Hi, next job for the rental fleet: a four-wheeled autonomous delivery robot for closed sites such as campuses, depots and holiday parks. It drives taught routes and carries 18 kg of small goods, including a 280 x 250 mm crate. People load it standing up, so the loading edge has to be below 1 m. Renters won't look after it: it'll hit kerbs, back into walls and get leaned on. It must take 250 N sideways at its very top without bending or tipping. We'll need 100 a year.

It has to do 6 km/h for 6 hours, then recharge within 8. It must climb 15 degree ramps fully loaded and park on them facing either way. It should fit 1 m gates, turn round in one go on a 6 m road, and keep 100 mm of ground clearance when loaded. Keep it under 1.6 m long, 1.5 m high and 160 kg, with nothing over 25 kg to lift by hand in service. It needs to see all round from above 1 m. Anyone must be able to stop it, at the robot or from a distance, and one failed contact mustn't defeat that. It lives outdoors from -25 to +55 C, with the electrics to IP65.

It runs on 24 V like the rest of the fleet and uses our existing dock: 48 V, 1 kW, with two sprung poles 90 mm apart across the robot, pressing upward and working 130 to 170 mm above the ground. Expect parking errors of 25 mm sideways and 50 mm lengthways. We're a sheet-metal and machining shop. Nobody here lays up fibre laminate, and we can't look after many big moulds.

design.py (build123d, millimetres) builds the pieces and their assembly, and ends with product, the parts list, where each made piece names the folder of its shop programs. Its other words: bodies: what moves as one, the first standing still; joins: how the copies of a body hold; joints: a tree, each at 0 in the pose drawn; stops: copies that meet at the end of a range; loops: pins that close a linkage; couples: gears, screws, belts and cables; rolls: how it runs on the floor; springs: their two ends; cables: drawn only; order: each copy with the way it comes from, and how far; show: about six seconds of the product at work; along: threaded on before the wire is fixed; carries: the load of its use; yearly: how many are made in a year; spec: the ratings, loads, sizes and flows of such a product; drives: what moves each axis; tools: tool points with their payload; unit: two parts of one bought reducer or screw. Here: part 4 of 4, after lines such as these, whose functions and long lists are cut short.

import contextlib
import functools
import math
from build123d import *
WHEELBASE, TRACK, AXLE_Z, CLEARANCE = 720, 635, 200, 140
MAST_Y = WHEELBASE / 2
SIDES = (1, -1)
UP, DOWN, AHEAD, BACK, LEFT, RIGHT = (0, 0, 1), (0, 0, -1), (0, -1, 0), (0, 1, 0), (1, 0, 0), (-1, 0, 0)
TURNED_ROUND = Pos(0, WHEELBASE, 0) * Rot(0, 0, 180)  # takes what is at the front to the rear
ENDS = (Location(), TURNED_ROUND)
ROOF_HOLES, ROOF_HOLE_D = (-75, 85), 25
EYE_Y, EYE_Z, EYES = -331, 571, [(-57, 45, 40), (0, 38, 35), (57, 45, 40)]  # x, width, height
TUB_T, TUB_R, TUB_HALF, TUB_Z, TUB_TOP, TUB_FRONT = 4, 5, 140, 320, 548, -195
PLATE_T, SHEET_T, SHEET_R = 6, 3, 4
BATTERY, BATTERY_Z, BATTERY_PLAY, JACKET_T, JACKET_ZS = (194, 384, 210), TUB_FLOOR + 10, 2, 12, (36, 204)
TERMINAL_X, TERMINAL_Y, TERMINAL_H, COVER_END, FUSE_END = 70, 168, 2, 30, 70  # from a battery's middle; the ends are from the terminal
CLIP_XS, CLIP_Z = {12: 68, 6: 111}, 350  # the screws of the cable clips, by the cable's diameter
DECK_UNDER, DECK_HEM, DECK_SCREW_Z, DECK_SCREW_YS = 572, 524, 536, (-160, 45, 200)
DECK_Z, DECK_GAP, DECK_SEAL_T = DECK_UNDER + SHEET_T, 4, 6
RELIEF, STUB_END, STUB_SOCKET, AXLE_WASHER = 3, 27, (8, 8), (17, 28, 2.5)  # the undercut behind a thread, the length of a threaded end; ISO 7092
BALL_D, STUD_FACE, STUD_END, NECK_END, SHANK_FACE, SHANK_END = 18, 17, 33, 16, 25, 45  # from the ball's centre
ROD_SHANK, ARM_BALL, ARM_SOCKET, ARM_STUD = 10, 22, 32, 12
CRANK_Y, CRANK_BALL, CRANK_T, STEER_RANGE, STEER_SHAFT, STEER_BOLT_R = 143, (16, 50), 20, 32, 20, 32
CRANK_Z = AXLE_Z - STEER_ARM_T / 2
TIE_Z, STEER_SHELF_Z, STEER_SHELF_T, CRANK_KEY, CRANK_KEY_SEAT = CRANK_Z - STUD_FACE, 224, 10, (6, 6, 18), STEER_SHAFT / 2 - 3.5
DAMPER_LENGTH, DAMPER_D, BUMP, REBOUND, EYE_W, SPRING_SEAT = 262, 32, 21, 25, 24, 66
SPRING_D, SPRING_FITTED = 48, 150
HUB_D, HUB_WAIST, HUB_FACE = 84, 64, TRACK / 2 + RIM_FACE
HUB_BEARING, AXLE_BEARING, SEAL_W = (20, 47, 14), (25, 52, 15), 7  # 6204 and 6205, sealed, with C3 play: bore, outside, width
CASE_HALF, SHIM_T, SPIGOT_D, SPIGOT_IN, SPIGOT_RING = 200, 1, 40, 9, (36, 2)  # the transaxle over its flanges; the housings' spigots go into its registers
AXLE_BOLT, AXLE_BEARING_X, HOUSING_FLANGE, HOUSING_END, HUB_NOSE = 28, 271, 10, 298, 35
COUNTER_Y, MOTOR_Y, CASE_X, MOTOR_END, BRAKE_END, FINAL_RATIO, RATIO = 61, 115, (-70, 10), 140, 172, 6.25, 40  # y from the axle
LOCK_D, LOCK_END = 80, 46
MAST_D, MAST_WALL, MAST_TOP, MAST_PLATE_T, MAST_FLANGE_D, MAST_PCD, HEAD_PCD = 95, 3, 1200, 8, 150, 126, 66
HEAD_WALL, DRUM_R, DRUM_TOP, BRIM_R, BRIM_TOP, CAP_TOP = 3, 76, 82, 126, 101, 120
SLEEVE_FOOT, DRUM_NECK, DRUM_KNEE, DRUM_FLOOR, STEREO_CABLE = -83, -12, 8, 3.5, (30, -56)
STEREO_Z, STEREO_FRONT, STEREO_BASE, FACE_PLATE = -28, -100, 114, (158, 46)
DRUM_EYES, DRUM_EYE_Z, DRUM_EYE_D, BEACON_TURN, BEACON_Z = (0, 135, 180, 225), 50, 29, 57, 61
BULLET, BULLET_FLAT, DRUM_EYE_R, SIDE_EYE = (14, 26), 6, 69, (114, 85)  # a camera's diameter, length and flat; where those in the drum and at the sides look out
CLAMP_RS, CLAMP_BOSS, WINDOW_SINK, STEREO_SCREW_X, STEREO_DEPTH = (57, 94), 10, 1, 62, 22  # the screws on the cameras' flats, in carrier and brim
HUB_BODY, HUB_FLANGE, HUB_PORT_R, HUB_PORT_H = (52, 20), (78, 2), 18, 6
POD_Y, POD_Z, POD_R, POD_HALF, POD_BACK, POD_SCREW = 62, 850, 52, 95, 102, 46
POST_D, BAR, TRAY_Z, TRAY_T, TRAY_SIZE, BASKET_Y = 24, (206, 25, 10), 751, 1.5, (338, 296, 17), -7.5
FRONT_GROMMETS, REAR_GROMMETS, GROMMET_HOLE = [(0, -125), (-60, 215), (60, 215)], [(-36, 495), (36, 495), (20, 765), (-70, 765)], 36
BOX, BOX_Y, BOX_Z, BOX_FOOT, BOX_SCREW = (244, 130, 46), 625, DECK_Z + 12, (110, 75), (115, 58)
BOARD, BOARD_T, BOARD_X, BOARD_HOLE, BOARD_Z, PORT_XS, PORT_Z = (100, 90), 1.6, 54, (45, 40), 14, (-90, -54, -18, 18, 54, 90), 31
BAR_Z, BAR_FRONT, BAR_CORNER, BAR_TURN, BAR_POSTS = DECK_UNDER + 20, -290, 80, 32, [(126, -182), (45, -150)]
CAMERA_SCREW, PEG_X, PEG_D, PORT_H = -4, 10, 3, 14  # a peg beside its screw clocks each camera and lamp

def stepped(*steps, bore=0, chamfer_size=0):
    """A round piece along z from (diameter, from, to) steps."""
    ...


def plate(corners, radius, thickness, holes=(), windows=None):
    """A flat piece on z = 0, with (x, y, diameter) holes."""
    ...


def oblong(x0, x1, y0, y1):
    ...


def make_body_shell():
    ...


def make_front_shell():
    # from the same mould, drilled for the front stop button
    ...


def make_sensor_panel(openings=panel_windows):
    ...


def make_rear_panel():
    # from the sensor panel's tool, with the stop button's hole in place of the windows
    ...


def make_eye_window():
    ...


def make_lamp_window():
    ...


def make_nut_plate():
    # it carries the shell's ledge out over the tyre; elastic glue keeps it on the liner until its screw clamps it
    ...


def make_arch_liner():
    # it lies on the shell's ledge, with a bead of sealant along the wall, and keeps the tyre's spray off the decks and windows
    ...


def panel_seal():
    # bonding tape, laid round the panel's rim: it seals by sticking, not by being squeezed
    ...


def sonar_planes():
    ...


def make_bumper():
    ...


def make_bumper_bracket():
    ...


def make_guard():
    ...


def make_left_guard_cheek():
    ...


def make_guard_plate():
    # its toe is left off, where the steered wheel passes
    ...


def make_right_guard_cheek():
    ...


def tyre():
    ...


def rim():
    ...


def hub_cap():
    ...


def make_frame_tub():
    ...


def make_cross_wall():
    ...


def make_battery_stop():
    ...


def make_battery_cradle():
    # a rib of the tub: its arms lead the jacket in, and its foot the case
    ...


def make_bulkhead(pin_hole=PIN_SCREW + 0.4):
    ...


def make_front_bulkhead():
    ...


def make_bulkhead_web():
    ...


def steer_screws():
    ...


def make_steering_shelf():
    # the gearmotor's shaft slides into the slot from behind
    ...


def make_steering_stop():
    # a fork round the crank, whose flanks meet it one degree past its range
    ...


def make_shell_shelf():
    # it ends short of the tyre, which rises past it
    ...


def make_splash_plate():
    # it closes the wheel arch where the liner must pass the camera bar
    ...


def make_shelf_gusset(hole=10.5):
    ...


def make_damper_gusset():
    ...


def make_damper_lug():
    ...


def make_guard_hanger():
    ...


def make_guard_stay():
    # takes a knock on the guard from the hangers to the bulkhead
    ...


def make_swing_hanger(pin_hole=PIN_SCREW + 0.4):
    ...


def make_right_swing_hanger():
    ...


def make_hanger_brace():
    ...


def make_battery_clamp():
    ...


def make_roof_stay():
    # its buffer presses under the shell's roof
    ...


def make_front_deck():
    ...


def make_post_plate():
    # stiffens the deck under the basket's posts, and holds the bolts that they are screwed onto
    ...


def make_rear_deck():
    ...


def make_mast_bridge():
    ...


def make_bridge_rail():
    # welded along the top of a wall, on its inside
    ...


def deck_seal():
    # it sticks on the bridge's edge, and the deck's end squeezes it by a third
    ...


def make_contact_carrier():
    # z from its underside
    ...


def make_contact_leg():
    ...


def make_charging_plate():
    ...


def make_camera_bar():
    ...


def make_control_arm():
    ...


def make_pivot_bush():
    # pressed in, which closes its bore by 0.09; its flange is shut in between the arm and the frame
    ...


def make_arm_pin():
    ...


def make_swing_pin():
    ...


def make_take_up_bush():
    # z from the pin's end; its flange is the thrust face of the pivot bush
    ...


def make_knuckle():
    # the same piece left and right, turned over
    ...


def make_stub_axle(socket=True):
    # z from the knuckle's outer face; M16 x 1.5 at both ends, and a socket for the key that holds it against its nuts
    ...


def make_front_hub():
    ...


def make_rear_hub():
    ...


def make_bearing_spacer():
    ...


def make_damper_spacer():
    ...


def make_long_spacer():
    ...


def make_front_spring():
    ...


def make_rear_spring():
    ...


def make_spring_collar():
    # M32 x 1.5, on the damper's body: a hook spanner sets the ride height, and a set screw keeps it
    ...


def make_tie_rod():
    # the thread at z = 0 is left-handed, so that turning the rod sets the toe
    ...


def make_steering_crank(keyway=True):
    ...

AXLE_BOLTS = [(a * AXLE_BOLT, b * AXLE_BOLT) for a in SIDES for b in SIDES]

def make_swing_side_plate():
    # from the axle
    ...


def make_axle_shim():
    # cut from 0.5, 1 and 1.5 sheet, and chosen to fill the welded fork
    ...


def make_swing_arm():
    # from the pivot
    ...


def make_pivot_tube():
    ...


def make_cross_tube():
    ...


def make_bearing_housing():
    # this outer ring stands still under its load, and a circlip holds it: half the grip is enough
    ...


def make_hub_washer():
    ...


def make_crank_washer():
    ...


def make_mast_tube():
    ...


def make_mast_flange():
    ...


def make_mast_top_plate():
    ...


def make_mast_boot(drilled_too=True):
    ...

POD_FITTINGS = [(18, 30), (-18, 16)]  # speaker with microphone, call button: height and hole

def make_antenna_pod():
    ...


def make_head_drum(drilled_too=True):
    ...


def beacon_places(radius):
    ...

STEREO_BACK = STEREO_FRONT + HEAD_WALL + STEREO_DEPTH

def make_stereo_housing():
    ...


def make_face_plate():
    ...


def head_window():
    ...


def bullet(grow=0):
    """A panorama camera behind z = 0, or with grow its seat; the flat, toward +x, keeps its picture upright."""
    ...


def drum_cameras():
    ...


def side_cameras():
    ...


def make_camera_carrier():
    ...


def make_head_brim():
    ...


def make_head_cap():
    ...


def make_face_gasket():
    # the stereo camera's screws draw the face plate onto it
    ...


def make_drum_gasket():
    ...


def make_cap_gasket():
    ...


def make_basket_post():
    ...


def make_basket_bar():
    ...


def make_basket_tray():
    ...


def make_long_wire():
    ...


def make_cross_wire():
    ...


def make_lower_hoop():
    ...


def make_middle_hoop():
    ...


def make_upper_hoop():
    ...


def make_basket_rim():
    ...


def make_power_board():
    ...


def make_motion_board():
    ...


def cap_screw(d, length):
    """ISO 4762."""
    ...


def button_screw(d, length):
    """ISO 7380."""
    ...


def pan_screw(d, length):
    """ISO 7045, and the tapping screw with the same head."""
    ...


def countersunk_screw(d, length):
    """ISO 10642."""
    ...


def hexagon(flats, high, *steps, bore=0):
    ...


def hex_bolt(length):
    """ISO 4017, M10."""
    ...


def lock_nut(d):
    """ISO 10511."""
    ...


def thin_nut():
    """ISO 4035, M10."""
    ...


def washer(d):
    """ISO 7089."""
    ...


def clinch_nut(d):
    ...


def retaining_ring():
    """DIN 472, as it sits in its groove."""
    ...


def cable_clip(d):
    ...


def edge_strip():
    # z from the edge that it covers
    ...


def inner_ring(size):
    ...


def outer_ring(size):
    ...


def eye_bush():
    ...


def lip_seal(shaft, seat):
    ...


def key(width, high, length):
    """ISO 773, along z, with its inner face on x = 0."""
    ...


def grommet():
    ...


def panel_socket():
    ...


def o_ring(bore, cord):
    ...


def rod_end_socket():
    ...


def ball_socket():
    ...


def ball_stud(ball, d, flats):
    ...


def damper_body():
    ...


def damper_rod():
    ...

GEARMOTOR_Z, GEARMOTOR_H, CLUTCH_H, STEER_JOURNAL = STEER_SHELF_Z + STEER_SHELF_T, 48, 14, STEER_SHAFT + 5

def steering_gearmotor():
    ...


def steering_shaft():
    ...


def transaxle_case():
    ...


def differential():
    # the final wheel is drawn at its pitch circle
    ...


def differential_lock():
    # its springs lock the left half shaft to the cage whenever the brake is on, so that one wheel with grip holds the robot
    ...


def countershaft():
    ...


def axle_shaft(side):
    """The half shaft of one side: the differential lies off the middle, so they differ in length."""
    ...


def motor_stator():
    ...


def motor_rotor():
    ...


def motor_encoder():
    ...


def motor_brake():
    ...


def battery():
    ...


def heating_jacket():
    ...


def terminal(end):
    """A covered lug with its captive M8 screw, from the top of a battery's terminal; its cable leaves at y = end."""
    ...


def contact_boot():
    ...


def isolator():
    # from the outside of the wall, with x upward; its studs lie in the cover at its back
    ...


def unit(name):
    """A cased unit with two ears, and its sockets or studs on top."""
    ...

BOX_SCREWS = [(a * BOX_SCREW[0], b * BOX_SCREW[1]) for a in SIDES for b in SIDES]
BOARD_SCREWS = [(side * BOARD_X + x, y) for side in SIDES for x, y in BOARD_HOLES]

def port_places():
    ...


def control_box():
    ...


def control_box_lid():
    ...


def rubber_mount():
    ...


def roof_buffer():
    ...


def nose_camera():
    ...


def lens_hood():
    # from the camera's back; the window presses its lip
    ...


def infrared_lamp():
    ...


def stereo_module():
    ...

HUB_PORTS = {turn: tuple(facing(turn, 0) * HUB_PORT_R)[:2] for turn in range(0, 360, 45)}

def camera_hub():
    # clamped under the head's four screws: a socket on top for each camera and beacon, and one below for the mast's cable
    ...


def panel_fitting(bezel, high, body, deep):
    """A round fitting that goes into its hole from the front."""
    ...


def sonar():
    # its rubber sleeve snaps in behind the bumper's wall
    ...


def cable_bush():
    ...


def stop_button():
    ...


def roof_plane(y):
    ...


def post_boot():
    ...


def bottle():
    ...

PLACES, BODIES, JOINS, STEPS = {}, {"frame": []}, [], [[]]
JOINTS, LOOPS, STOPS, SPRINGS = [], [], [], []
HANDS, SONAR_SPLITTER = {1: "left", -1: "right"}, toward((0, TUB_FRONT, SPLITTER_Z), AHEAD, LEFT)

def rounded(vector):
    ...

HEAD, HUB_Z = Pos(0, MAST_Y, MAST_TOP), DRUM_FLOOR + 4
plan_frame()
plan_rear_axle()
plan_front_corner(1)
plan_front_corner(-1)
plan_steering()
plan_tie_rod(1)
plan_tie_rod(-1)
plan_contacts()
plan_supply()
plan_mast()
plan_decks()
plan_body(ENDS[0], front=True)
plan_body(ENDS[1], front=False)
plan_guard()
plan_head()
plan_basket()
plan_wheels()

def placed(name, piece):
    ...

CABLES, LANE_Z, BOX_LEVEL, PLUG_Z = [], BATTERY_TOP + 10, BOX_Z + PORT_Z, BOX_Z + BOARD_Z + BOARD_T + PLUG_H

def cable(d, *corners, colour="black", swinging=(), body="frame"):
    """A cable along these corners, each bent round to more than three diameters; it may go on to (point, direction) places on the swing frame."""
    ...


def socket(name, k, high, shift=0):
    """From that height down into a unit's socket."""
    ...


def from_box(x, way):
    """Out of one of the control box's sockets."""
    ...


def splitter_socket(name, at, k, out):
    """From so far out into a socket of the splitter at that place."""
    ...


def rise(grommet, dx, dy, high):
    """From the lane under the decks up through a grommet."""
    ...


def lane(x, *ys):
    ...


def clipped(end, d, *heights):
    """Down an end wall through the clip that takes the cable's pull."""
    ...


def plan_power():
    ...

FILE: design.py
def plan_signals():
    nose, right, _ = FRONT_GROMMETS
    near, _, _, far = REAR_GROMMETS
    cable(5, *from_box(-18, -1), *rise(near, 7, 0, 592)[::-1], *lane(-29, 450, 260), *rise(right, -7, 0, 598), (-84, 140, 662), *socket("Video computer", 0, 662))
    cable(6, *from_box(-54, -1), *rise(near, 0, 0, 592)[::-1], *lane(-36, 400), *lane(-92, 300, -140), *clipped(-1, 6, LANE_Z + 8, 296), (-134, -140, 296), (-134, 60, 302), (-125, CRANK_Y - 60, GEARMOTOR_Z + 47))
    cable(5, *from_box(-18, 1), (40, 830, 668), *socket("Contactor", 1, 668))
    cable(5, *from_box(-54, 1), (-100, 800, 645), *socket("Traction controller", 0, 645))
    brake = (MOTOR_END + BRAKE_END) / 2
    cable(6, *from_box(-90, 1), (-125, 790, 630), *clipped(1, 6, 630, 300), swinging=[((brake, 905, 228), AHEAD), ((brake, WHEELBASE + MOTOR_Y + 36.5, 228), AHEAD)])
    ends = (brake, WHEELBASE + MOTOR_Y), ((CASE_X[1] + LOCK_END) / 2, WHEELBASE)
    cable(3, (*ends[0], AXLE_Z + 46), *[(*end, AXLE_Z + 62) for end in ends], (*ends[1], AXLE_Z + LOCK_D / 2), body="swing frame")
    splitters = [end * SONAR_SPLITTER for end in ENDS]
    cable(5, *from_box(-90, -1), *rise(near, -7, 0, 592)[::-1], *lane(-43, 450, -120), *lane(0, TUB_FRONT - 45), *splitter_socket("Sonar splitter", splitters[0], 2, 23))
    cable(5, *socket("Traction controller", 1, 640)[::-1], (-50, WHEELBASE - TUB_FRONT + 40, 640), *splitter_socket("Sonar splitter", splitters[1], 2, 23))
    for end, splitter in zip(ENDS, splitters):
        for k, plane in zip((0, 1, 3, 4), sorted(sonar_planes(), key=lambda plane: plane.origin.X)):
            cable(3, *splitter_socket("Sonar splitter", splitter, k, 14)[::-1], *[(end * plane.location * Pos(0, 0, -back)).position for back in (40, 18)])
    cable(4, *socket("Video computer", 1, 656)[::-1], *socket("Router", 0, 656))
    for k, (x, _, _) in enumerate(EYES):
        cable(3, *socket("Video computer", 5 + k, 655)[::-1], (41 + 4 * k, -150, 655), (x, BAR_FRONT - 11, 632), (x, BAR_FRONT - 11, EYE_Z + 15))
    for k, y in enumerate(ROOF_HOLES):
        tail = [(TURNED_ROUND * roof_plane(y).location * Pos(0, 0, -down)).position for down in (18, 34)]
        cable(3, *tail, (100, tail[1].Y, 650), (100, 715 + 4 * k, 650), (-62, 715 + 4 * k, 650), *rise(far, 8, 4 * k - 6, 630)[::-1], *lane(-14 - 4 * k, 700, -80), *rise(nose, -4 - 4 * k, 4, 625), *socket("Router", 1 + k, 625))
    mast, pod_hole = (0, MAST_Y), POD_Z + POD_FITTINGS[1][0]
    cable(8, *socket("Video computer", 2, 668)[::-1], (-52, 125, 668), *rise(right, 5, 0, 602)[::-1], *lane(0, 280, MAST_Y), (*mast, MAST_TOP + HUB_Z - 8))
    cable(3, *socket("Router", 3, 631)[::-1], *rise(nose, 0, 9, 631)[::-1], *lane(-12, -95), *lane(-24, 100), *lane(8, 280, MAST_Y + 8), (2, MAST_Y + 8, pod_hole - 2), (2, MAST_Y + 58, pod_hole - 2), (22, MAST_Y + 78, POD_Z - 14), (22, MAST_Y + POD_BACK - HEAD_WALL - 1, POD_Z - 14))
    back = MAST_Y + POD_BACK - 20
    for k, dx, tail in ((3, -3, [(-3, back - 18, pod_hole + 2), (0, back - 14, POD_Z + POD_FITTINGS[0][0]), (0, back, POD_Z + POD_FITTINGS[0][0])]), (4, 0, [(0, back, pod_hole + 2)])):
        cable(3, *socket("Video computer", k, 660)[::-1], (dx - 62, 125, 660), *rise(right, dx, 8, 604)[::-1], *lane(dx - 10, 290, MAST_Y + 8), (dx, MAST_Y + 14, pod_hole + 2), *tail)
    in_head, port_z = lambda *corners: [(HEAD * Pos(at)).position for at in corners], HUB_Z + HUB_BODY[1] + HUB_PORT_H
    tails = [at * Pos(0, 0, -BULLET[1]) for at in drum_cameras()] + [at * Pos(3.5, 0, -BULLET[1]) for at in side_cameras()] + beacon_places(DRUM_R - 12)
    for turn, tail in zip((*DRUM_EYES, 90, 270, 45, 315), tails):
        cable(3, *in_head((*HUB_PORTS[turn], port_z), (*HUB_PORTS[turn], tail.position.Z), tail.position))
    cable(3, *in_head((0, 0, port_z), (0, 0, 45), (30, -30, 45), (*STEREO_CABLE, 30), (*STEREO_CABLE, STEREO_Z), (30, STEREO_BACK, STEREO_Z)))


plan_power()
plan_signals()


if __name__ == "__main__":
    assembly = Compound(children=[
        *placed("Frame tub", make_frame_tub()),  # Frame tub
        *placed("Cross wall", make_cross_wall()),  # Cross wall
        *placed("Battery stop", make_battery_stop()),  # Battery stop

        *placed("Battery cradle", make_battery_cradle()),  # Battery cradle
        *placed("Bridge rail", make_bridge_rail()),  # Bridge rail
        *placed("Front bulkhead", make_front_bulkhead()),  # Front bulkhead
        *placed("Bulkhead", make_bulkhead()),  # Bulkhead
        *placed("Bulkhead web", make_bulkhead_web()),  # Bulkhead web
        *placed("Steering stop", make_steering_stop()),  # Steering stop
        *placed("Steering shelf", make_steering_shelf()),  # Steering shelf
        *placed("Shell shelf", make_shell_shelf()),  # Shell shelf
        *placed("Shelf gusset", make_shelf_gusset()),  # Shelf gusset
        *placed("Damper gusset", make_damper_gusset()),  # Damper gusset
        *placed("Splash plate", make_splash_plate()),  # Splash plate
        *placed("Damper lug", make_damper_lug()),  # Damper lug
        *placed("Swing hanger", make_swing_hanger()),  # Swing hanger
        *placed("Right swing hanger", make_right_swing_hanger()),  # Right swing hanger
        *placed("Guard hanger", make_guard_hanger()),  # Guard hanger
        *placed("Guard stay", make_guard_stay()),  # Guard stay
        *placed("Hanger brace", make_hanger_brace()),  # Hanger brace
        *placed("Clinch nut M6", clinch_nut(6)),  # Clinch nut M6
        *placed("Clinch nut M5", clinch_nut(5)),  # Clinch nut M5
        *placed("Clinch nut M10", clinch_nut(10)),  # Clinch nut M10
        *placed("Clinch stud", stepped((6, 0, 16))),  # Clinch stud
        *placed("Washer M6", washer(6)),  # Washer M6
        *placed("Lock nut M6", lock_nut(6)),  # Lock nut M6
        *placed("Cable clip 6", cable_clip(6)),  # Cable clip 6
        *placed("Button screw M5x8", button_screw(5, 8)),  # Button screw M5x8
        *placed("Cable clip 12", cable_clip(12)),  # Cable clip 12
        *placed("Edge strip", edge_strip()),  # Edge strip
        *placed("Sonar splitter", unit("Sonar splitter")),  # Sonar splitter
        *placed("Take-up bush", make_take_up_bush()),  # Take-up bush
        *placed("Cross tube", make_cross_tube()),  # Cross tube
        *placed("Swing arm", make_swing_arm()),  # Swing arm
        *placed("Pivot tube", make_pivot_tube()),  # Pivot tube
        *placed("Swing side plate", make_swing_side_plate()),  # Swing side plate
        *placed("Pivot bush", make_pivot_bush()),  # Pivot bush
        *placed("Swing pin", make_swing_pin()),  # Swing pin
        *placed("Transaxle case", transaxle_case()),  # Transaxle case
        *placed("Differential", differential()),  # Differential
        *placed("Differential lock", differential_lock()),  # Differential lock
        *placed("Countershaft", countershaft()),  # Countershaft
        *placed("Motor stator", motor_stator()),  # Motor stator
        *placed("Motor rotor", motor_rotor()),  # Motor rotor
        *placed("Motor brake", motor_brake()),  # Motor brake
        *placed("Motor encoder", motor_encoder()),  # Motor encoder
        *placed("Left half shaft", axle_shaft(1)),  # Left half shaft
        *placed("Right half shaft", axle_shaft(-1)),  # Right half shaft
        *placed("Bearing housing", make_bearing_housing()),  # Bearing housing
        *placed("Axle shim", make_axle_shim()),  # Axle shim
        *placed("Spigot ring", o_ring(*SPIGOT_RING)),  # Spigot ring
        *placed("Screw M8x30", cap_screw(8, 30)),  # Screw M8x30
        *placed("Bearing 6205 outer ring", outer_ring(AXLE_BEARING)),  # Bearing 6205 outer ring
        *placed("Bearing 6205 inner ring", inner_ring(AXLE_BEARING)),  # Bearing 6205 inner ring
        *placed("Retaining ring", retaining_ring()),  # Retaining ring
        *placed("Axle seal", lip_seal(HUB_NOSE, AXLE_BEARING[1])),  # Axle seal
        *placed("Axle key", key(8, 7, 40)),  # Axle key
        *placed("Rear hub", make_rear_hub()),  # Rear hub
        *placed("Hub washer", make_hub_washer()),  # Hub washer
        *placed("Hub bolt, thread lock", hex_bolt(25)),  # Hub bolt, thread lock
        *placed("Washer M8", washer(8)),  # Washer M8
        *placed("Screw M8x25", cap_screw(8, 25)),  # Screw M8x25
        *placed("Damper body", damper_body()),  # Damper body
        *placed("Damper rod", damper_rod()),  # Damper rod
        *placed("Eye bush", eye_bush()),  # Eye bush
        *placed("Rear spring", make_rear_spring()),  # Rear spring
        *placed("Spring collar", make_spring_collar()),  # Spring collar
        *placed("Set screw", stepped((4, -8, 0), chamfer_size=0.6)),  # Set screw
        *placed("Damper spacer", make_damper_spacer()),  # Damper spacer
        *placed("Long spacer", make_long_spacer()),  # Long spacer
        *placed("Washer M10", washer(10)),  # Washer M10
        *placed("Bolt M10x110", hex_bolt(110)),  # Bolt M10x110
        *placed("Bolt M10x100", hex_bolt(100)),  # Bolt M10x100
        *placed("Lock nut M10", lock_nut(10)),  # Lock nut M10
        *placed("Knuckle", make_knuckle()),  # Knuckle
        *placed("Stub axle", make_stub_axle()),  # Stub axle
        *placed("Axle washer", stepped((AXLE_WASHER[1], 0, AXLE_WASHER[2]), bore=AXLE_WASHER[0])),  # Axle washer
        *placed("Axle nut", lock_nut(16)),  # Axle nut
        *placed("Ball socket", ball_socket()),  # Ball socket
        *placed("Ball stud", ball_stud(ARM_BALL, ARM_STUD, 17)),  # Ball stud
        *placed("Control arm", make_control_arm()),  # Control arm
        *placed("Arm pin", make_arm_pin()),  # Arm pin
        *placed("Front hub", make_front_hub()),  # Front hub
        *placed("Bearing 6204 outer ring", outer_ring(HUB_BEARING)),  # Bearing 6204 outer ring
        *placed("Bearing 6204 inner ring", inner_ring(HUB_BEARING)),  # Bearing 6204 inner ring
        *placed("Bearing spacer", make_bearing_spacer()),  # Bearing spacer
        *placed("Hub seal", lip_seal(28, HUB_BEARING[1])),  # Hub seal
        *placed("Front spring", make_front_spring()),  # Front spring
        *placed("Bolt M10x90", hex_bolt(90)),  # Bolt M10x90
        *placed("Bolt M10x120", hex_bolt(120)),  # Bolt M10x120
        *placed("Steering gearmotor", steering_gearmotor()),  # Steering gearmotor
        *placed("Steering shaft", steering_shaft()),  # Steering shaft
        *placed("Angle sensor", stepped((36, 0, 14), chamfer_size=1)),  # Angle sensor
        *placed("Screw M6x20", cap_screw(6, 20)),  # Screw M6x20
        *placed("Crank key", key(*CRANK_KEY)),  # Crank key
        *placed("Steering crank", make_steering_crank()),  # Steering crank
        *placed("Crank washer", make_crank_washer()),  # Crank washer
        *placed("Screw M6x16", cap_screw(6, 16)),  # Screw M6x16
        *placed("Tie rod", make_tie_rod()),  # Tie rod
        *placed("Rod end socket", rod_end_socket()),  # Rod end socket
        *placed("Rod end stud", ball_stud(BALL_D, 10, 14)),  # Rod end stud
        *placed("Thin nut M10", thin_nut()),  # Thin nut M10
        *placed("Left-hand rod end socket", rod_end_socket()),  # Left-hand rod end socket
        *placed("Left-hand rod end stud", ball_stud(BALL_D, 10, 14)),  # Left-hand rod end stud
        *placed("Left-hand nut", thin_nut()),  # Left-hand nut
        *placed("Contact leg", make_contact_leg()),  # Contact leg
        *placed("Contact carrier", make_contact_carrier()),  # Contact carrier
        *placed("Charging plate", make_charging_plate()),  # Charging plate
        *placed("Contact stud", stepped((6, 0, 25))),  # Contact stud
        *placed("Contact boot", contact_boot()),  # Contact boot
        *placed("Countersunk screw M6x20", countersunk_screw(6, 20)),  # Countersunk screw M6x20
        *placed("Button screw M6x20", button_screw(6, 20)),  # Button screw M6x20
        *placed("Button screw M5x12", button_screw(5, 12)),  # Button screw M5x12
        *placed("Isolator", isolator()),  # Isolator
        *placed("Ring nut M22", hexagon(30, 6, bore=22)),  # Ring nut M22
        *placed("Battery", battery()),  # Battery
        *placed("Heating jacket", heating_jacket()),  # Heating jacket
        *placed("Terminal fuse", terminal(FUSE_END)),  # Terminal fuse
        *placed("Terminal cover", terminal(COVER_END)),  # Terminal cover
        *placed("Battery clamp", make_battery_clamp()),  # Battery clamp
        *placed("Button screw M5x10", button_screw(5, 10)),  # Button screw M5x10
        *placed("Front deck", make_front_deck()),  # Front deck
        *placed("Post plate", make_post_plate()),  # Post plate
        *placed("Bolt M10x30", hex_bolt(30)),  # Bolt M10x30
        *placed("Standoff", stepped((7.1, 0, BAR_Z - DECK_UNDER), bore=5)),  # Standoff
        *placed("Grommet", grommet()),  # Grommet
        *placed("Video computer", unit("Video computer")),  # Video computer
        *placed("Charger", unit("Charger")),  # Charger
        *placed("Router", unit("Router")),  # Router
        *placed("Radio stop receiver", unit("Radio stop receiver")),  # Radio stop receiver
        *placed("Camera bar", make_camera_bar()),  # Camera bar
        *placed("Nose camera", nose_camera()),  # Nose camera
        *placed("Lens hood", lens_hood()),  # Lens hood
        *placed("Lamp splitter", unit("Lamp splitter")),  # Lamp splitter
        *placed("Infrared lamp", infrared_lamp()),  # Infrared lamp
        *placed("Rear deck", make_rear_deck()),  # Rear deck
        *placed("Traction controller", unit("Traction controller")),  # Traction controller
        *placed("Contactor", unit("Contactor")),  # Contactor
        *placed("Fuse box", unit("Fuse box")),  # Fuse box
        *placed("Rubber mount", rubber_mount()),  # Rubber mount
        *placed("Lock nut M5", lock_nut(5)),  # Lock nut M5
        *placed("Control box", control_box()),  # Control box
        *placed("Panel socket", panel_socket()),  # Panel socket
        *placed("Power board", make_power_board()),  # Power board
        *placed("Motion board", make_motion_board()),  # Motion board
        *placed("Board screw", pan_screw(3, 6)),  # Board screw
        *placed("Control box lid", control_box_lid()),  # Control box lid
        *placed("Button screw M4x12", button_screw(4, 12)),  # Button screw M4x12
        *placed("Roof stay", make_roof_stay()),  # Roof stay
        *placed("Roof buffer", roof_buffer()),  # Roof buffer
        *placed("Mast flange", make_mast_flange()),  # Mast flange
        *placed("Mast tube", make_mast_tube()),  # Mast tube
        *placed("Mast top plate", make_mast_top_plate()),  # Mast top plate
        *placed("Rivet nut", stepped((6, -10, 0), bore=4)),  # Rivet nut
        *placed("Mast bridge", make_mast_bridge()),  # Mast bridge
        *placed("Deck seal", deck_seal()),  # Deck seal
        *placed("Screw M8x20", cap_screw(8, 20)),  # Screw M8x20
        *placed("Body shell", make_body_shell()),  # Body shell
        *placed("Front shell", make_front_shell()),  # Front shell
        *placed("Arch liner", make_arch_liner()),  # Arch liner
        *placed("Nut plate", make_nut_plate()),  # Nut plate
        *placed("Sensor panel", make_sensor_panel()),  # Sensor panel
        *placed("Eye window", make_eye_window()),  # Eye window
        *placed("Lamp window", make_lamp_window()),  # Lamp window
        *placed("Panel seal", panel_seal()),  # Panel seal
        *placed("Bumper", make_bumper()),  # Bumper
        *placed("Bumper bracket", make_bumper_bracket()),  # Bumper bracket
        *placed("Sonar", sonar()),  # Sonar
        *placed("Button screw M6x12", button_screw(6, 12)),  # Button screw M6x12
        *placed("Rear panel", make_rear_panel()),  # Rear panel
        *placed("Stop button", stop_button()),  # Stop button
        *placed("Satellite antenna", panel_fitting(52, 4, 22, 18)),  # Satellite antenna
        *placed("Guard plate", make_guard_plate()),  # Guard plate
        *placed("Guard", make_guard()),  # Guard
        *placed("Left guard cheek", make_left_guard_cheek()),  # Left guard cheek
        *placed("Right guard cheek", make_right_guard_cheek()),  # Right guard cheek
        *placed("Mast boot", make_mast_boot()),  # Mast boot
        *placed("Cable bush", cable_bush()),  # Cable bush
        *placed("Antenna pod", make_antenna_pod()),  # Antenna pod
        *placed("Antenna", plate(oblong(-4, 4, -18, 18), 1, 1)),  # Antenna
        *placed("Intercom", panel_fitting(36, 2, POD_FITTINGS[0][1], 20)),  # Intercom
        *placed("Ring nut M30", stepped((37, 0, 6), bore=30)),  # Ring nut M30
        *placed("Call button", panel_fitting(19, 2.5, POD_FITTINGS[1][1], 20)),  # Call button
        *placed("Ring nut M16", hexagon(19, 6, bore=16)),  # Ring nut M16
        *placed("Screw M4x12", cap_screw(4, 12)),  # Screw M4x12
        *placed("Head drum", make_head_drum()),  # Head drum
        *placed("Stereo housing", make_stereo_housing()),  # Stereo housing
        *placed("Face plate", make_face_plate()),  # Face plate
        *placed("Face gasket", make_face_gasket()),  # Face gasket
        *placed("Stereo module", stereo_module()),  # Stereo module
        *placed("Head window", head_window()),  # Head window
        *placed("Beacon", panel_fitting(16, 5, 12, 12)),  # Beacon
        *placed("Camera carrier", make_camera_carrier()),  # Camera carrier
        *placed("Panorama camera", bullet()),  # Panorama camera
        *placed("Camera hub", camera_hub()),  # Camera hub
        *placed("Washer M5", washer(5)),  # Washer M5
        *placed("Screw M5x20", cap_screw(5, 20)),  # Screw M5x20
        *placed("Drum gasket", make_drum_gasket()),  # Drum gasket
        *placed("Head brim", make_head_brim()),  # Head brim
        *placed("Tapping screw", pan_screw(3.5, 13)),  # Tapping screw
        *placed("Cap gasket", make_cap_gasket()),  # Cap gasket
        *placed("Head cap", make_head_cap()),  # Head cap
        *placed("Basket post", make_basket_post()),  # Basket post
        *placed("Post boot", post_boot()),  # Post boot
        *placed("Basket bar", make_basket_bar()),  # Basket bar
        *placed("Countersunk screw", countersunk_screw(8, 25)),  # Countersunk screw
        *placed("Basket rim", make_basket_rim()),  # Basket rim
        *placed("Cross wire", make_cross_wire()),  # Cross wire
        *placed("Long wire", make_long_wire()),  # Long wire
        *placed("Upper hoop", make_upper_hoop()),  # Upper hoop
        *placed("Middle hoop", make_middle_hoop()),  # Middle hoop
        *placed("Lower hoop", make_lower_hoop()),  # Lower hoop
        *placed("Basket tray", make_basket_tray()),  # Basket tray
        *placed("Bottle", bottle()),  # Bottle
        *placed("Tyre", tyre()),  # Tyre
        *placed("Rim", rim()),  # Rim
        *placed("Hub cap", hub_cap()),  # Hub cap
    ])

# ================================================================ materials and bought parts
ORANGE, FRAME, BLACK, ZINC = "#f2601c paint", "#2b2c2e anodised aluminium", "#1c1d1f paint", "zinc steel"
SHEET, BAR_STOCK, STEEL = "aluminium 5052-H32", "aluminium 6061-T6", "structural steel S355"
MADE = {
    ("PA6", ORANGE): ["Body shell", "Front shell"],
    ("ASA", "#78858a paint"): ["Sensor panel", "Rear panel"],
    ("ASA", ORANGE): ["Bumper", "Mast boot", "Head drum"],
    ("PA12", ORANGE): ["Antenna pod", "Stereo housing", "Face plate", "Head brim", "Head cap"],
    ("PA12", "black plastic"): ["Camera carrier"],
    ("acrylic", "#15181c plastic"): ["Eye window", "Lamp window"],
    ("ABS", "black plastic"): ["Arch liner"],
    ("acetal (POM)", "black plastic"): ["Pivot bush"],
    ("phenolic laminate", "#5a3a22 plastic"): ["Contact carrier"],
    (SHEET, FRAME): ["Frame tub", "Cross wall", "Battery stop", "Battery cradle", "Front bulkhead", "Bulkhead", "Bulkhead web", "Steering shelf", "Steering stop", "Guard stay", "Shell shelf", "Shelf gusset", "Damper gusset", "Splash plate", "Damper lug", "Swing hanger", "Right swing hanger", "Guard hanger", "Hanger brace", "Mast bridge", "Contact leg"],
    (SHEET, "aluminium"): ["Battery clamp", "Front deck", "Post plate", "Rear deck", "Nut plate", "Bumper bracket", "Guard plate"],
    (SHEET, BLACK): ["Camera bar"],
    (SHEET, "#9c9ea0 paint"): ["Guard", "Left guard cheek", "Right guard cheek"],
    (SHEET, "#3c4654 paint"): ["Mast flange", "Mast top plate"],
    (BAR_STOCK, "#3c4654 paint"): ["Mast tube"],
    (BAR_STOCK, FRAME): ["Bridge rail", "Control arm", "Front hub", "Rear hub", "Bearing housing", "Tie rod", "Spring collar", "Roof stay", "Basket post", "Basket bar"],
    (STEEL, BLACK): ["Cross tube", "Swing arm", "Pivot tube", "Swing side plate"],
    (STEEL, ZINC): ["Knuckle", "Steering crank", "Hub washer", "Crank washer"],
    ("alloy steel 42CrMo4", ZINC): ["Stub axle"],
    ("stainless steel 304", "stainless steel"): ["Arm pin", "Swing pin", "Take-up bush", "Damper spacer", "Long spacer", "Axle shim"],
    ("free-cutting steel 11SMnPb30", ZINC): ["Bearing spacer"],
    ("spring steel", BLACK): ["Front spring", "Rear spring"],
    ("foam", "black rubber"): ["Face gasket", "Drum gasket", "Cap gasket"],
    ("mild steel S235", ZINC): ["Basket rim", "Cross wire", "Long wire", "Upper hoop", "Middle hoop", "Lower hoop"],
    ("steel DC01", ZINC): ["Basket tray"],
    ("copper", "nickel"): ["Charging plate"],
    ("FR4", "green plastic"): ["Power board", "Motion board"],
}
STANDARDS = {"Screw": "ISO4762", "Button screw": "ISO7380", "Countersunk screw": "ISO10642", "Bolt": "ISO4017", "Lock nut": "ISO10511", "Thin nut": "ISO4035", "Washer": "ISO7089", "Clinch nut": "CLINCH"}
COARSE = {3: 0.5, 4: 0.7, 5: 0.8, 6: 1, 8: 1.25, 10: 1.5, 12: 1.75}


def thread(d, start, end, male=False, pitch=None):
    return {"male": male, "d": d, "pitch": pitch or COARSE[d], "from": rounded(start), "to": rounded(end)}


def tapped(d, points, top, bottom):
    return [thread(d, (x, y, top), (x, y, bottom)) for x, y in points]


def panel_thread(d, start, end=0):
    return thread(d, (0, 0, start), (0, 0, end), True, 1.5)


def bought(name, finish, grams, threads=(), **words):
    return {"bought": name, "finish": finish, "grams": grams, **({"threads": list(threads)} if threads else {}), **words}


TRANSAXLE = "transaxle gearbox 40:1, IP66, with differential and spring-applied lock 24 V 10 W, DC motor 24 V 500 W 3200 rpm with suppression capacitors, spring-applied brake 6 N m and encoder"
GEARMOTOR = "DC motor 24 V 40 W with suppression capacitors, IP67, self-locking worm gearbox, 30 N m at 5 rpm, slip clutch 60 N m, and absolute encoder on the output"
DAMPER, WHEEL = "gas and oil damper 262 x 46 stroke with inner buffers, threaded body", "wheel 400 x 145, knobby pneumatic tyre on a five-spoke aluminium rim"
BALL_JOINT, ROD_END = "sealed press-in suspension ball joint 32, ball 22, M12 stud, 15 kN in pull-out", "sealed angle ball joint, M10 stud, M10 {}-hand shank"
SHAFT_END = [thread(10, (0, 0, HUB_FACE - 1), (0, 0, HUB_FACE - 29))]
CRANK_END = CRANK_Z + 1 - GEARMOTOR_Z
BOUGHT = {
    "Transaxle case": bought(TRANSAXLE, "aluminium", 3000, [thread(8, (side * CASE_HALF, a, b), (side * (CASE_HALF - 14), a, b)) for side in SIDES for a, b in AXLE_BOLTS], material="aluminium"),
    "Differential": bought(TRANSAXLE, "steel", 1500),
    "Differential lock": bought(TRANSAXLE, ZINC, 600),
    "Countershaft": bought(TRANSAXLE, "steel", 550),
    "Left half shaft": bought(TRANSAXLE, "steel", 1900, SHAFT_END),
    "Right half shaft": bought(TRANSAXLE, "steel", 1600, SHAFT_END),
    "Motor stator": bought(TRANSAXLE, BLACK, 2200),
    "Motor rotor": bought(TRANSAXLE, "steel", 1900),
    "Motor brake": bought(TRANSAXLE, ZINC, 750),
    "Motor encoder": bought(TRANSAXLE, "black plastic", 40),
    "Steering gearmotor": bought(GEARMOTOR, BLACK, 1600, tapped(6, steer_screws(), 0, 16)),
    "Steering shaft": bought(GEARMOTOR, "steel", 380, tapped(6, [(0, 0)], CRANK_END, CRANK_END + 18)),
    "Angle sensor": bought(GEARMOTOR, "black plastic", 30),
    "Damper body": bought(DAMPER, BLACK, 230, [thread(DAMPER_D, (0, 0, SPRING_SEAT + SPRING_FITTED + 12), (0, 0, SPRING_SEAT + SPRING_FITTED - 20), True, 1.5)]),
    "Damper rod": bought(DAMPER, "chrome", 170),
    "Eye bush": bought("polymer plain bearing 14 x 16 x 25, dry-running", "black plastic", 2, material="acetal (POM)"),
    "Ball socket": bought(BALL_JOINT, ZINC, 75),
    "Ball stud": bought(BALL_JOINT, ZINC, 65, [thread(ARM_STUD, (0, 0, STUD_END), (0, 0, STUD_FACE), True)]),
    "Left-hand nut": bought("thin nut ISO 4035 M10, left-hand thread", "stainless steel", 6, [{**thread(10, (0, 0, 0), (0, 0, 5)), "hand": "left"}], material="stainless steel"),
    "Tyre": bought(WHEEL, "black rubber", 2700, material="rubber"),
    "Rim": bought(WHEEL, "#74787c paint", 1200, material="aluminium"),
    "Hub cap": bought("snap-in centre cap 44", "#74787c plastic", 6, material="PP", flexible=True),
    "Bearing 6204 outer ring": {"bought": "BEARING 6204"},
    "Bearing 6204 inner ring": {"bought": "BEARING 6204"},
    "Bearing 6205 outer ring": {"bought": "BEARING 6205"},
    "Bearing 6205 inner ring": {"bought": "BEARING 6205"},
    "Hub seal": bought("shaft seal 28 x 47 x 7, NBR", "black rubber", 12, material="rubber NBR"),
    "Axle seal": bought("shaft seal 35 x 52 x 7, NBR", "black rubber", 14, material="rubber NBR"),
    "Axle key": bought("parallel key ISO 773, 8 x 7 x 40", "steel", 17),
    "Crank key": bought("parallel key ISO 773, 6 x 6 x 18", "steel", 5),
    "Retaining ring": bought("internal circlip DIN 472, 52 x 2", "blackened steel", 9, material="spring steel", flexible=True),
    "Axle nut": {"bought": "ISO10511 M16x1.5", "finish": ZINC},
    "Axle washer": bought("hardened washer ISO 7092, 17 x 28 x 2.5", ZINC, 8, material="steel"),
    "Spigot ring": {"bought": "ORING 36x2", "material": "rubber NBR"},
    "Contact stud": bought("flush self-clinching stud M6 x 25, phosphor bronze", "nickel", 6, [thread(6, (0, 0, SHEET_T), (0, 0, 25), True)], material="phosphor bronze"),
    "Contact boot": bought("terminal boot for an M6 nut, EPDM", "black rubber", 3, material="rubber EPDM"),
    "Hub bolt, thread lock": {"bought": "ISO4017 M10x25", "finish": "stainless steel"},
    "Clinch nut M10": bought("self-clinching nut M10", ZINC, 10, tapped(10, [(0, 0)], -3, 6.7), material="steel"),
    "Clinch stud": {"bought": "STUD M6x16", "finish": "stainless steel"},
    # drawn before it is set, without the bulge behind the wall
    "Rivet nut": bought("blind rivet nut M4, knurled, flush head", "stainless steel", 1.3, tapped(4, [(0, 0)], 0, -10), material="stainless steel"),
    "Cable bush": bought("snap-in grommet 10 for a 14 hole, EPDM", "black rubber", 1, material="rubber EPDM"),
    **{f"Cable clip {d}": bought(f"P-clip {d}, black nylon", "black plastic", 2, material="PA6") for d in CLIP_XS},
    **{f"Ring nut M{d}": bought(f"ring nut M{d} x 1.5", "black plastic", 3, [thread(d, (0, 0, 0), (0, 0, 6), pitch=1.5)]) for d in (16, 22, 30)},
    "Roof buffer": bought("rubber buffer 20 x 15, M6 x 12", "black rubber", 12, [thread(6, (0, 0, -12), (0, 0, 0), True)], material="rubber"),
    "Set screw": {"bought": "ISO4026 M4x8", "finish": "stainless steel"},
    "Standoff": {"bought": "STANDOFF M5x20"},
    "Board screw": {"bought": "ISO7045 M3x6"},
    "Tapping screw": {"bought": "TAPPING 3.5x13", "finish": "stainless steel"},
    "Countersunk screw": {"bought": "ISO10642 M8x25", "finish": "stainless steel"},
    "Panel socket": bought("keyed panel socket M16, 10 A, with leads, IP67", "nickel", 14, [panel_thread(16, -8)]),
    "Grommet": bought("snap-in grommet 28 for a 36 hole, EPDM", "black rubber", 5, material="rubber EPDM"),
    "Panel seal": bought("double-sided acrylic foam bonding tape 3 mm", "black rubber", 25, material="foam"),
    "Deck seal": bought("self-adhesive strip 12 x 6, EPDM sponge", "black rubber", 3, material="foam"),
    "Edge strip": bought("self-adhesive edge protector for 4 mm sheet, EPDM", "black rubber", 11, material="rubber EPDM"),
    "Lens hood": bought("lens hood for an 18 barrel, EPDM", "black rubber", 3, material="rubber EPDM"),
    "Head window": bought("bevelled glass window 29 x 2, grey, anti-reflective", "#15181c plastic", 3, material="glass"),
    "Post boot": bought("rubber boot for a 24 post, EPDM", "black rubber", 14, material="rubber EPDM"),
    "Rubber mount": bought("rubber mount 16 x 12, M5 male and female", "black rubber", 9, [*tapped(5, [(0, 0)], BOX_Z - DECK_Z, BOX_Z - DECK_Z - 8), thread(5, (0, 0, -11), (0, 0, 0), True)]),
    "Control box": bought("die-cast enclosure IP66, 244 x 130 x 50, with feet and vent membrane", "aluminium", 520, tapped(4, BOX_SCREWS, BOX[2], BOX[2] - 14) + tapped(3, BOARD_SCREWS, BOARD_Z, BOARD_Z - 9) + [thread(16, at.position, (at * Pos(0, 0, -4)).position, pitch=1.5) for at in port_places()], material="aluminium"),
    "Control box lid": bought("enclosure lid 244 x 130 with gasket", "aluminium", 260, material="aluminium"),
    "Battery": bought("LiFePO4 battery 12.8 V 200 Ah with protection board and thermistor, two handles, M8 terminals, IP65", "black plastic", 20000, tapped(8, [(side * TERMINAL_X, TERMINAL_Y) for side in SIDES], BATTERY[2] + TERMINAL_H, BATTERY[2] + TERMINAL_H - 14)),
    "Heating jacket": bought("self-adhesive battery heating jacket 24 V 60 W in 12 mm closed-cell foam, with thermostat 5 to 10 C and thermal fuse", "black rubber", 300, material="foam"),
    "Video computer": bought("fanless video computer 12 V 15 W, IP65", BLACK, 1100),
    "Charger": bought("step-down charger 48 V to 29.2 V 1 kW, IP65", "aluminium", 750),
    "Router": bought("cellular and Wi-Fi router with satellite receiver 12 V 4 W, IP65", BLACK, 130),
    "Radio stop receiver": bought("radio stop receiver 434 MHz 24 V with two safety contacts and a socket for a stop button in series with them, IP65", "grey plastic", 90),
    "Traction controller": bought("DC motor controller 24 V 70 A with CAN, IP65", "aluminium", 650),
    "Contactor": bought("sealed contactor 24 V 100 A", "black plastic", 300),
    "Isolator": bought("flanged battery isolator switch 100 A with removable key and enclosed studs, IP67", "black plastic", 180),
    "Terminal fuse": bought("covered M8 battery terminal with fuse 100 A 58 V", "red plastic", 70, [thread(8, (0, 0, -12), (0, 0, 0), True)]),
    "Terminal cover": bought("covered M8 battery terminal", "black plastic", 30, [thread(8, (0, 0, -12), (0, 0, 0), True)]),
    "Fuse box": bought("sealed fuse box with fuses 80 A, 50 A, 15 A and 7.5 A, 58 V", "black plastic", 180),
    "Nose camera": bought("obstacle camera 12 V 1.5 W, IP67", "black plastic", 35, tapped(5, [(0, CAMERA_SCREW)], 0, 10)),
    "Infrared lamp": bought("infrared LED lamp 12 V 1 W, IP67", "black plastic", 30, tapped(5, [(0, 0)], 0, 10)),
    "Panorama camera": bought("bullet camera 1280 x 720 with a lens 120 degrees wide, 12 V 1 W, IP67", "black plastic", 14),
    "Stereo module": bought("stereo camera 114 base, 5 V 2 W, IP67", "black plastic", 110, tapped(4, [(side * STEREO_SCREW_X, 0) for side in SIDES], -STEREO_DEPTH, 10 - STEREO_DEPTH)),
    "Camera hub": bought("camera hub 12 V 2 W: seven camera ports on one Gigabit Ethernet line, a 5 V converter and two lamp outputs", BLACK, 80),
    "Lamp splitter": bought("M8 distribution box, six ways, IP67", "black plastic", 60),
    "Sonar splitter": bought("M8 CAN distribution box, four ways, IP67", "black plastic", 45),
    "Beacon": bought("LED beacon 12 V 0.5 W", "#7f86e8 plastic", 5),
    "Sonar": bought("ultrasonic sensor 24 V with CAN, IP67, in a snap-in rubber sleeve", "black rubber", 12, material="rubber EPDM"),
    "Satellite antenna": bought("through-hole GNSS antenna 52 with gasket and TNC socket, IP67", "white plastic", 45, [panel_thread(22, -18)]),
    "Antenna": bought("adhesive cellular and Wi-Fi antenna", "black plastic", 1),
    "Intercom": bought("speaker 3 W with microphone, IP65", "black plastic", 40, [panel_thread(30, -14)]),
    "Call button": bought("push button 16, IP67", "steel", 15, [panel_thread(16, -14)]),
    "Stop button": bought("emergency stop button 22 mm, latching, two NC contacts, IP66", "red plastic", 50, [panel_thread(22, -12)]),
    "Bottle": bought("two-litre bottle, full", "#151a24 plastic", 2100, prop=True),
}
for name, hand in (("Rod end", "right"), ("Left-hand rod end", "left")):
    BOUGHT[f"{name} socket"] = bought(ROD_END.format(hand), ZINC, 70, [{**thread(ROD_SHANK, (-SHANK_END, 0, 0), (-NECK_END, 0, 0), True), "hand": hand}])
    BOUGHT[f"{name} stud"] = bought(ROD_END.format(hand), ZINC, 40, [thread(10, (0, 0, STUD_END), (0, 0, STUD_FACE), True)])
# screws, bolts, ball studs and posts that have no lock nut go in with medium thread lock
for name in PLACES:
    kind, _, size = name.rpartition(" ")
    if kind in STANDARDS and name not in BOUGHT:
        BOUGHT[name] = {"bought": f"{STANDARDS[kind]} {size}", "finish": "stainless steel"}

WHEELS = [f"{hand} {axle} wheel" for axle in ("front", "rear") for hand in HANDS.values()]

product = {
    "name": "Autonomous outdoor delivery robot",
    "yearly": 100,
    "pieces": {**{name: {"folder": name.lower().replace(" ", "_").replace("-", "_"), "material": material, "finish": finish} for (material, finish), names in MADE.items() for name in names}, **BOUGHT},
    "bodies": BODIES,
    "joins": JOINS,
    "joints": JOINTS,
    "loops": LOOPS,
    "stops": STOPS,
    "springs": SPRINGS,
    "couples": [
        *[{"follows": f"{hand} rear wheel", "drive": "differential", "ratio": 1, "between": [f"{hand.capitalize()} half shaft-1", "Differential-1"], "unit": True} for hand in HANDS.values()],
        {"follows": "countershaft", "drive": "differential", "ratio": -FINAL_RATIO, "between": ["Countershaft-1", "Differential-1"], "unit": True},
        {"follows": "rotor", "drive": "countershaft", "ratio": -RATIO / FINAL_RATIO, "between": ["Motor rotor-1", "Countershaft-1"], "unit": True},
    ],
    "drives": [
        {"joint": "differential", "by": ["Motor stator-1", "Motor rotor-1"], "rated": 50, "peak": 140, "speed": 480, "brake": True},
        {"joint": "steering", "by": ["Steering gearmotor-1", "Steering shaft-1"], "rated": 30, "peak": 50, "speed": 30},
    ],
    "rolls": {"along": AHEAD, "wheels": [[wheel, f"Tyre-{k + 1}"] for k, wheel in enumerate(WHEELS)], "driven_by": WHEELS[2]},
    "tools": [{"on": "Basket tray-1", "at": [0, BASKET_Y, TRAY_Z + TRAY_T], "payload_kg": 18}],
    "carries": [{"on": ["Basket tray-1"], "newtons": 180}],
    # Supply: two 12.8 V batteries in series, 25.6 V, with a 100 A fuse on each plus terminal; the isolator in the waist, then the fuse box. Minus is strapped to the frame's stud.
    # The dock's 48 V, 21 A reach the charger through the two plates, which are dead away from the dock; its 34 A come in by the 50 A fuse.
    # 24 V, 5 A by the 7.5 A fuse: the two heating jackets, whose thermostats keep the cells above 5 C.
    # 24 V, 70 A by the 80 A fuse and the contactor: traction controller, which drives the motor (26 A rated, 70 A peak) through two cores of 6 mm2.
    # 24 V, 9 A by the 15 A fuse: power board. 12 V, 5 A from its converter: lamps, and video computer with router, nose cameras, intercom and the head's hub.
    # The hub feeds the panorama cameras and beacons with 12 V and the stereo camera with 5 V, and sends their pictures down one Ethernet line.
    # 24 V by a 1 A fuse: motion board, which makes 5 V and 3.3 V and feeds each row of sonars through a 0.3 A resettable fuse.
    # Stop: both buttons and the radio stop, with the front button in series with it, each break two channels, each with a force-guided relay that the motion board watches. The relays' contacts in series give
    # 24 V, 5 A by a 7.5 A fuse: steering bridge (3.5 A peak) and, by a 2 A fuse, the switches for contactor (0.3 A) and for brake with differential lock (1.1 A).
    # Motion board inputs: motor encoder (with the brake's cable), angle sensor (with the steering cable); CAN to computer, traction controller and sonars.
    "cables": CABLES,
    "order": STEPS[0],
    "show": [
        {"move": {"differential": 180}, "seconds": 1.2},
        {"move": {"differential": 240, "left lower arm": 10, "right lower arm": 10}, "seconds": 0.4},
        {"move": {"differential": 300, "left lower arm": 0, "right lower arm": 0}, "seconds": 0.4},
        {"move": {"differential": 386}, "seconds": 0.6},
        {"move": {"differential": 446, "swing frame": 5}, "seconds": 0.4},
        {"move": {"differential": 506, "swing frame": 0}, "seconds": 0.4},
        {"move": {"steering": STEER_RANGE}, "seconds": 0.8},
        {"move": {"steering": -STEER_RANGE}, "seconds": 1.4},
        {"move": {"steering": 0}, "seconds": 0.8},
    ],
    "spec": {"size": [780, 1420, 1320], "grams": 140000, "volts": 24, "watts": 500, "ip": 65, "run_hours": 6, "celsius": [-25, 55]},
}
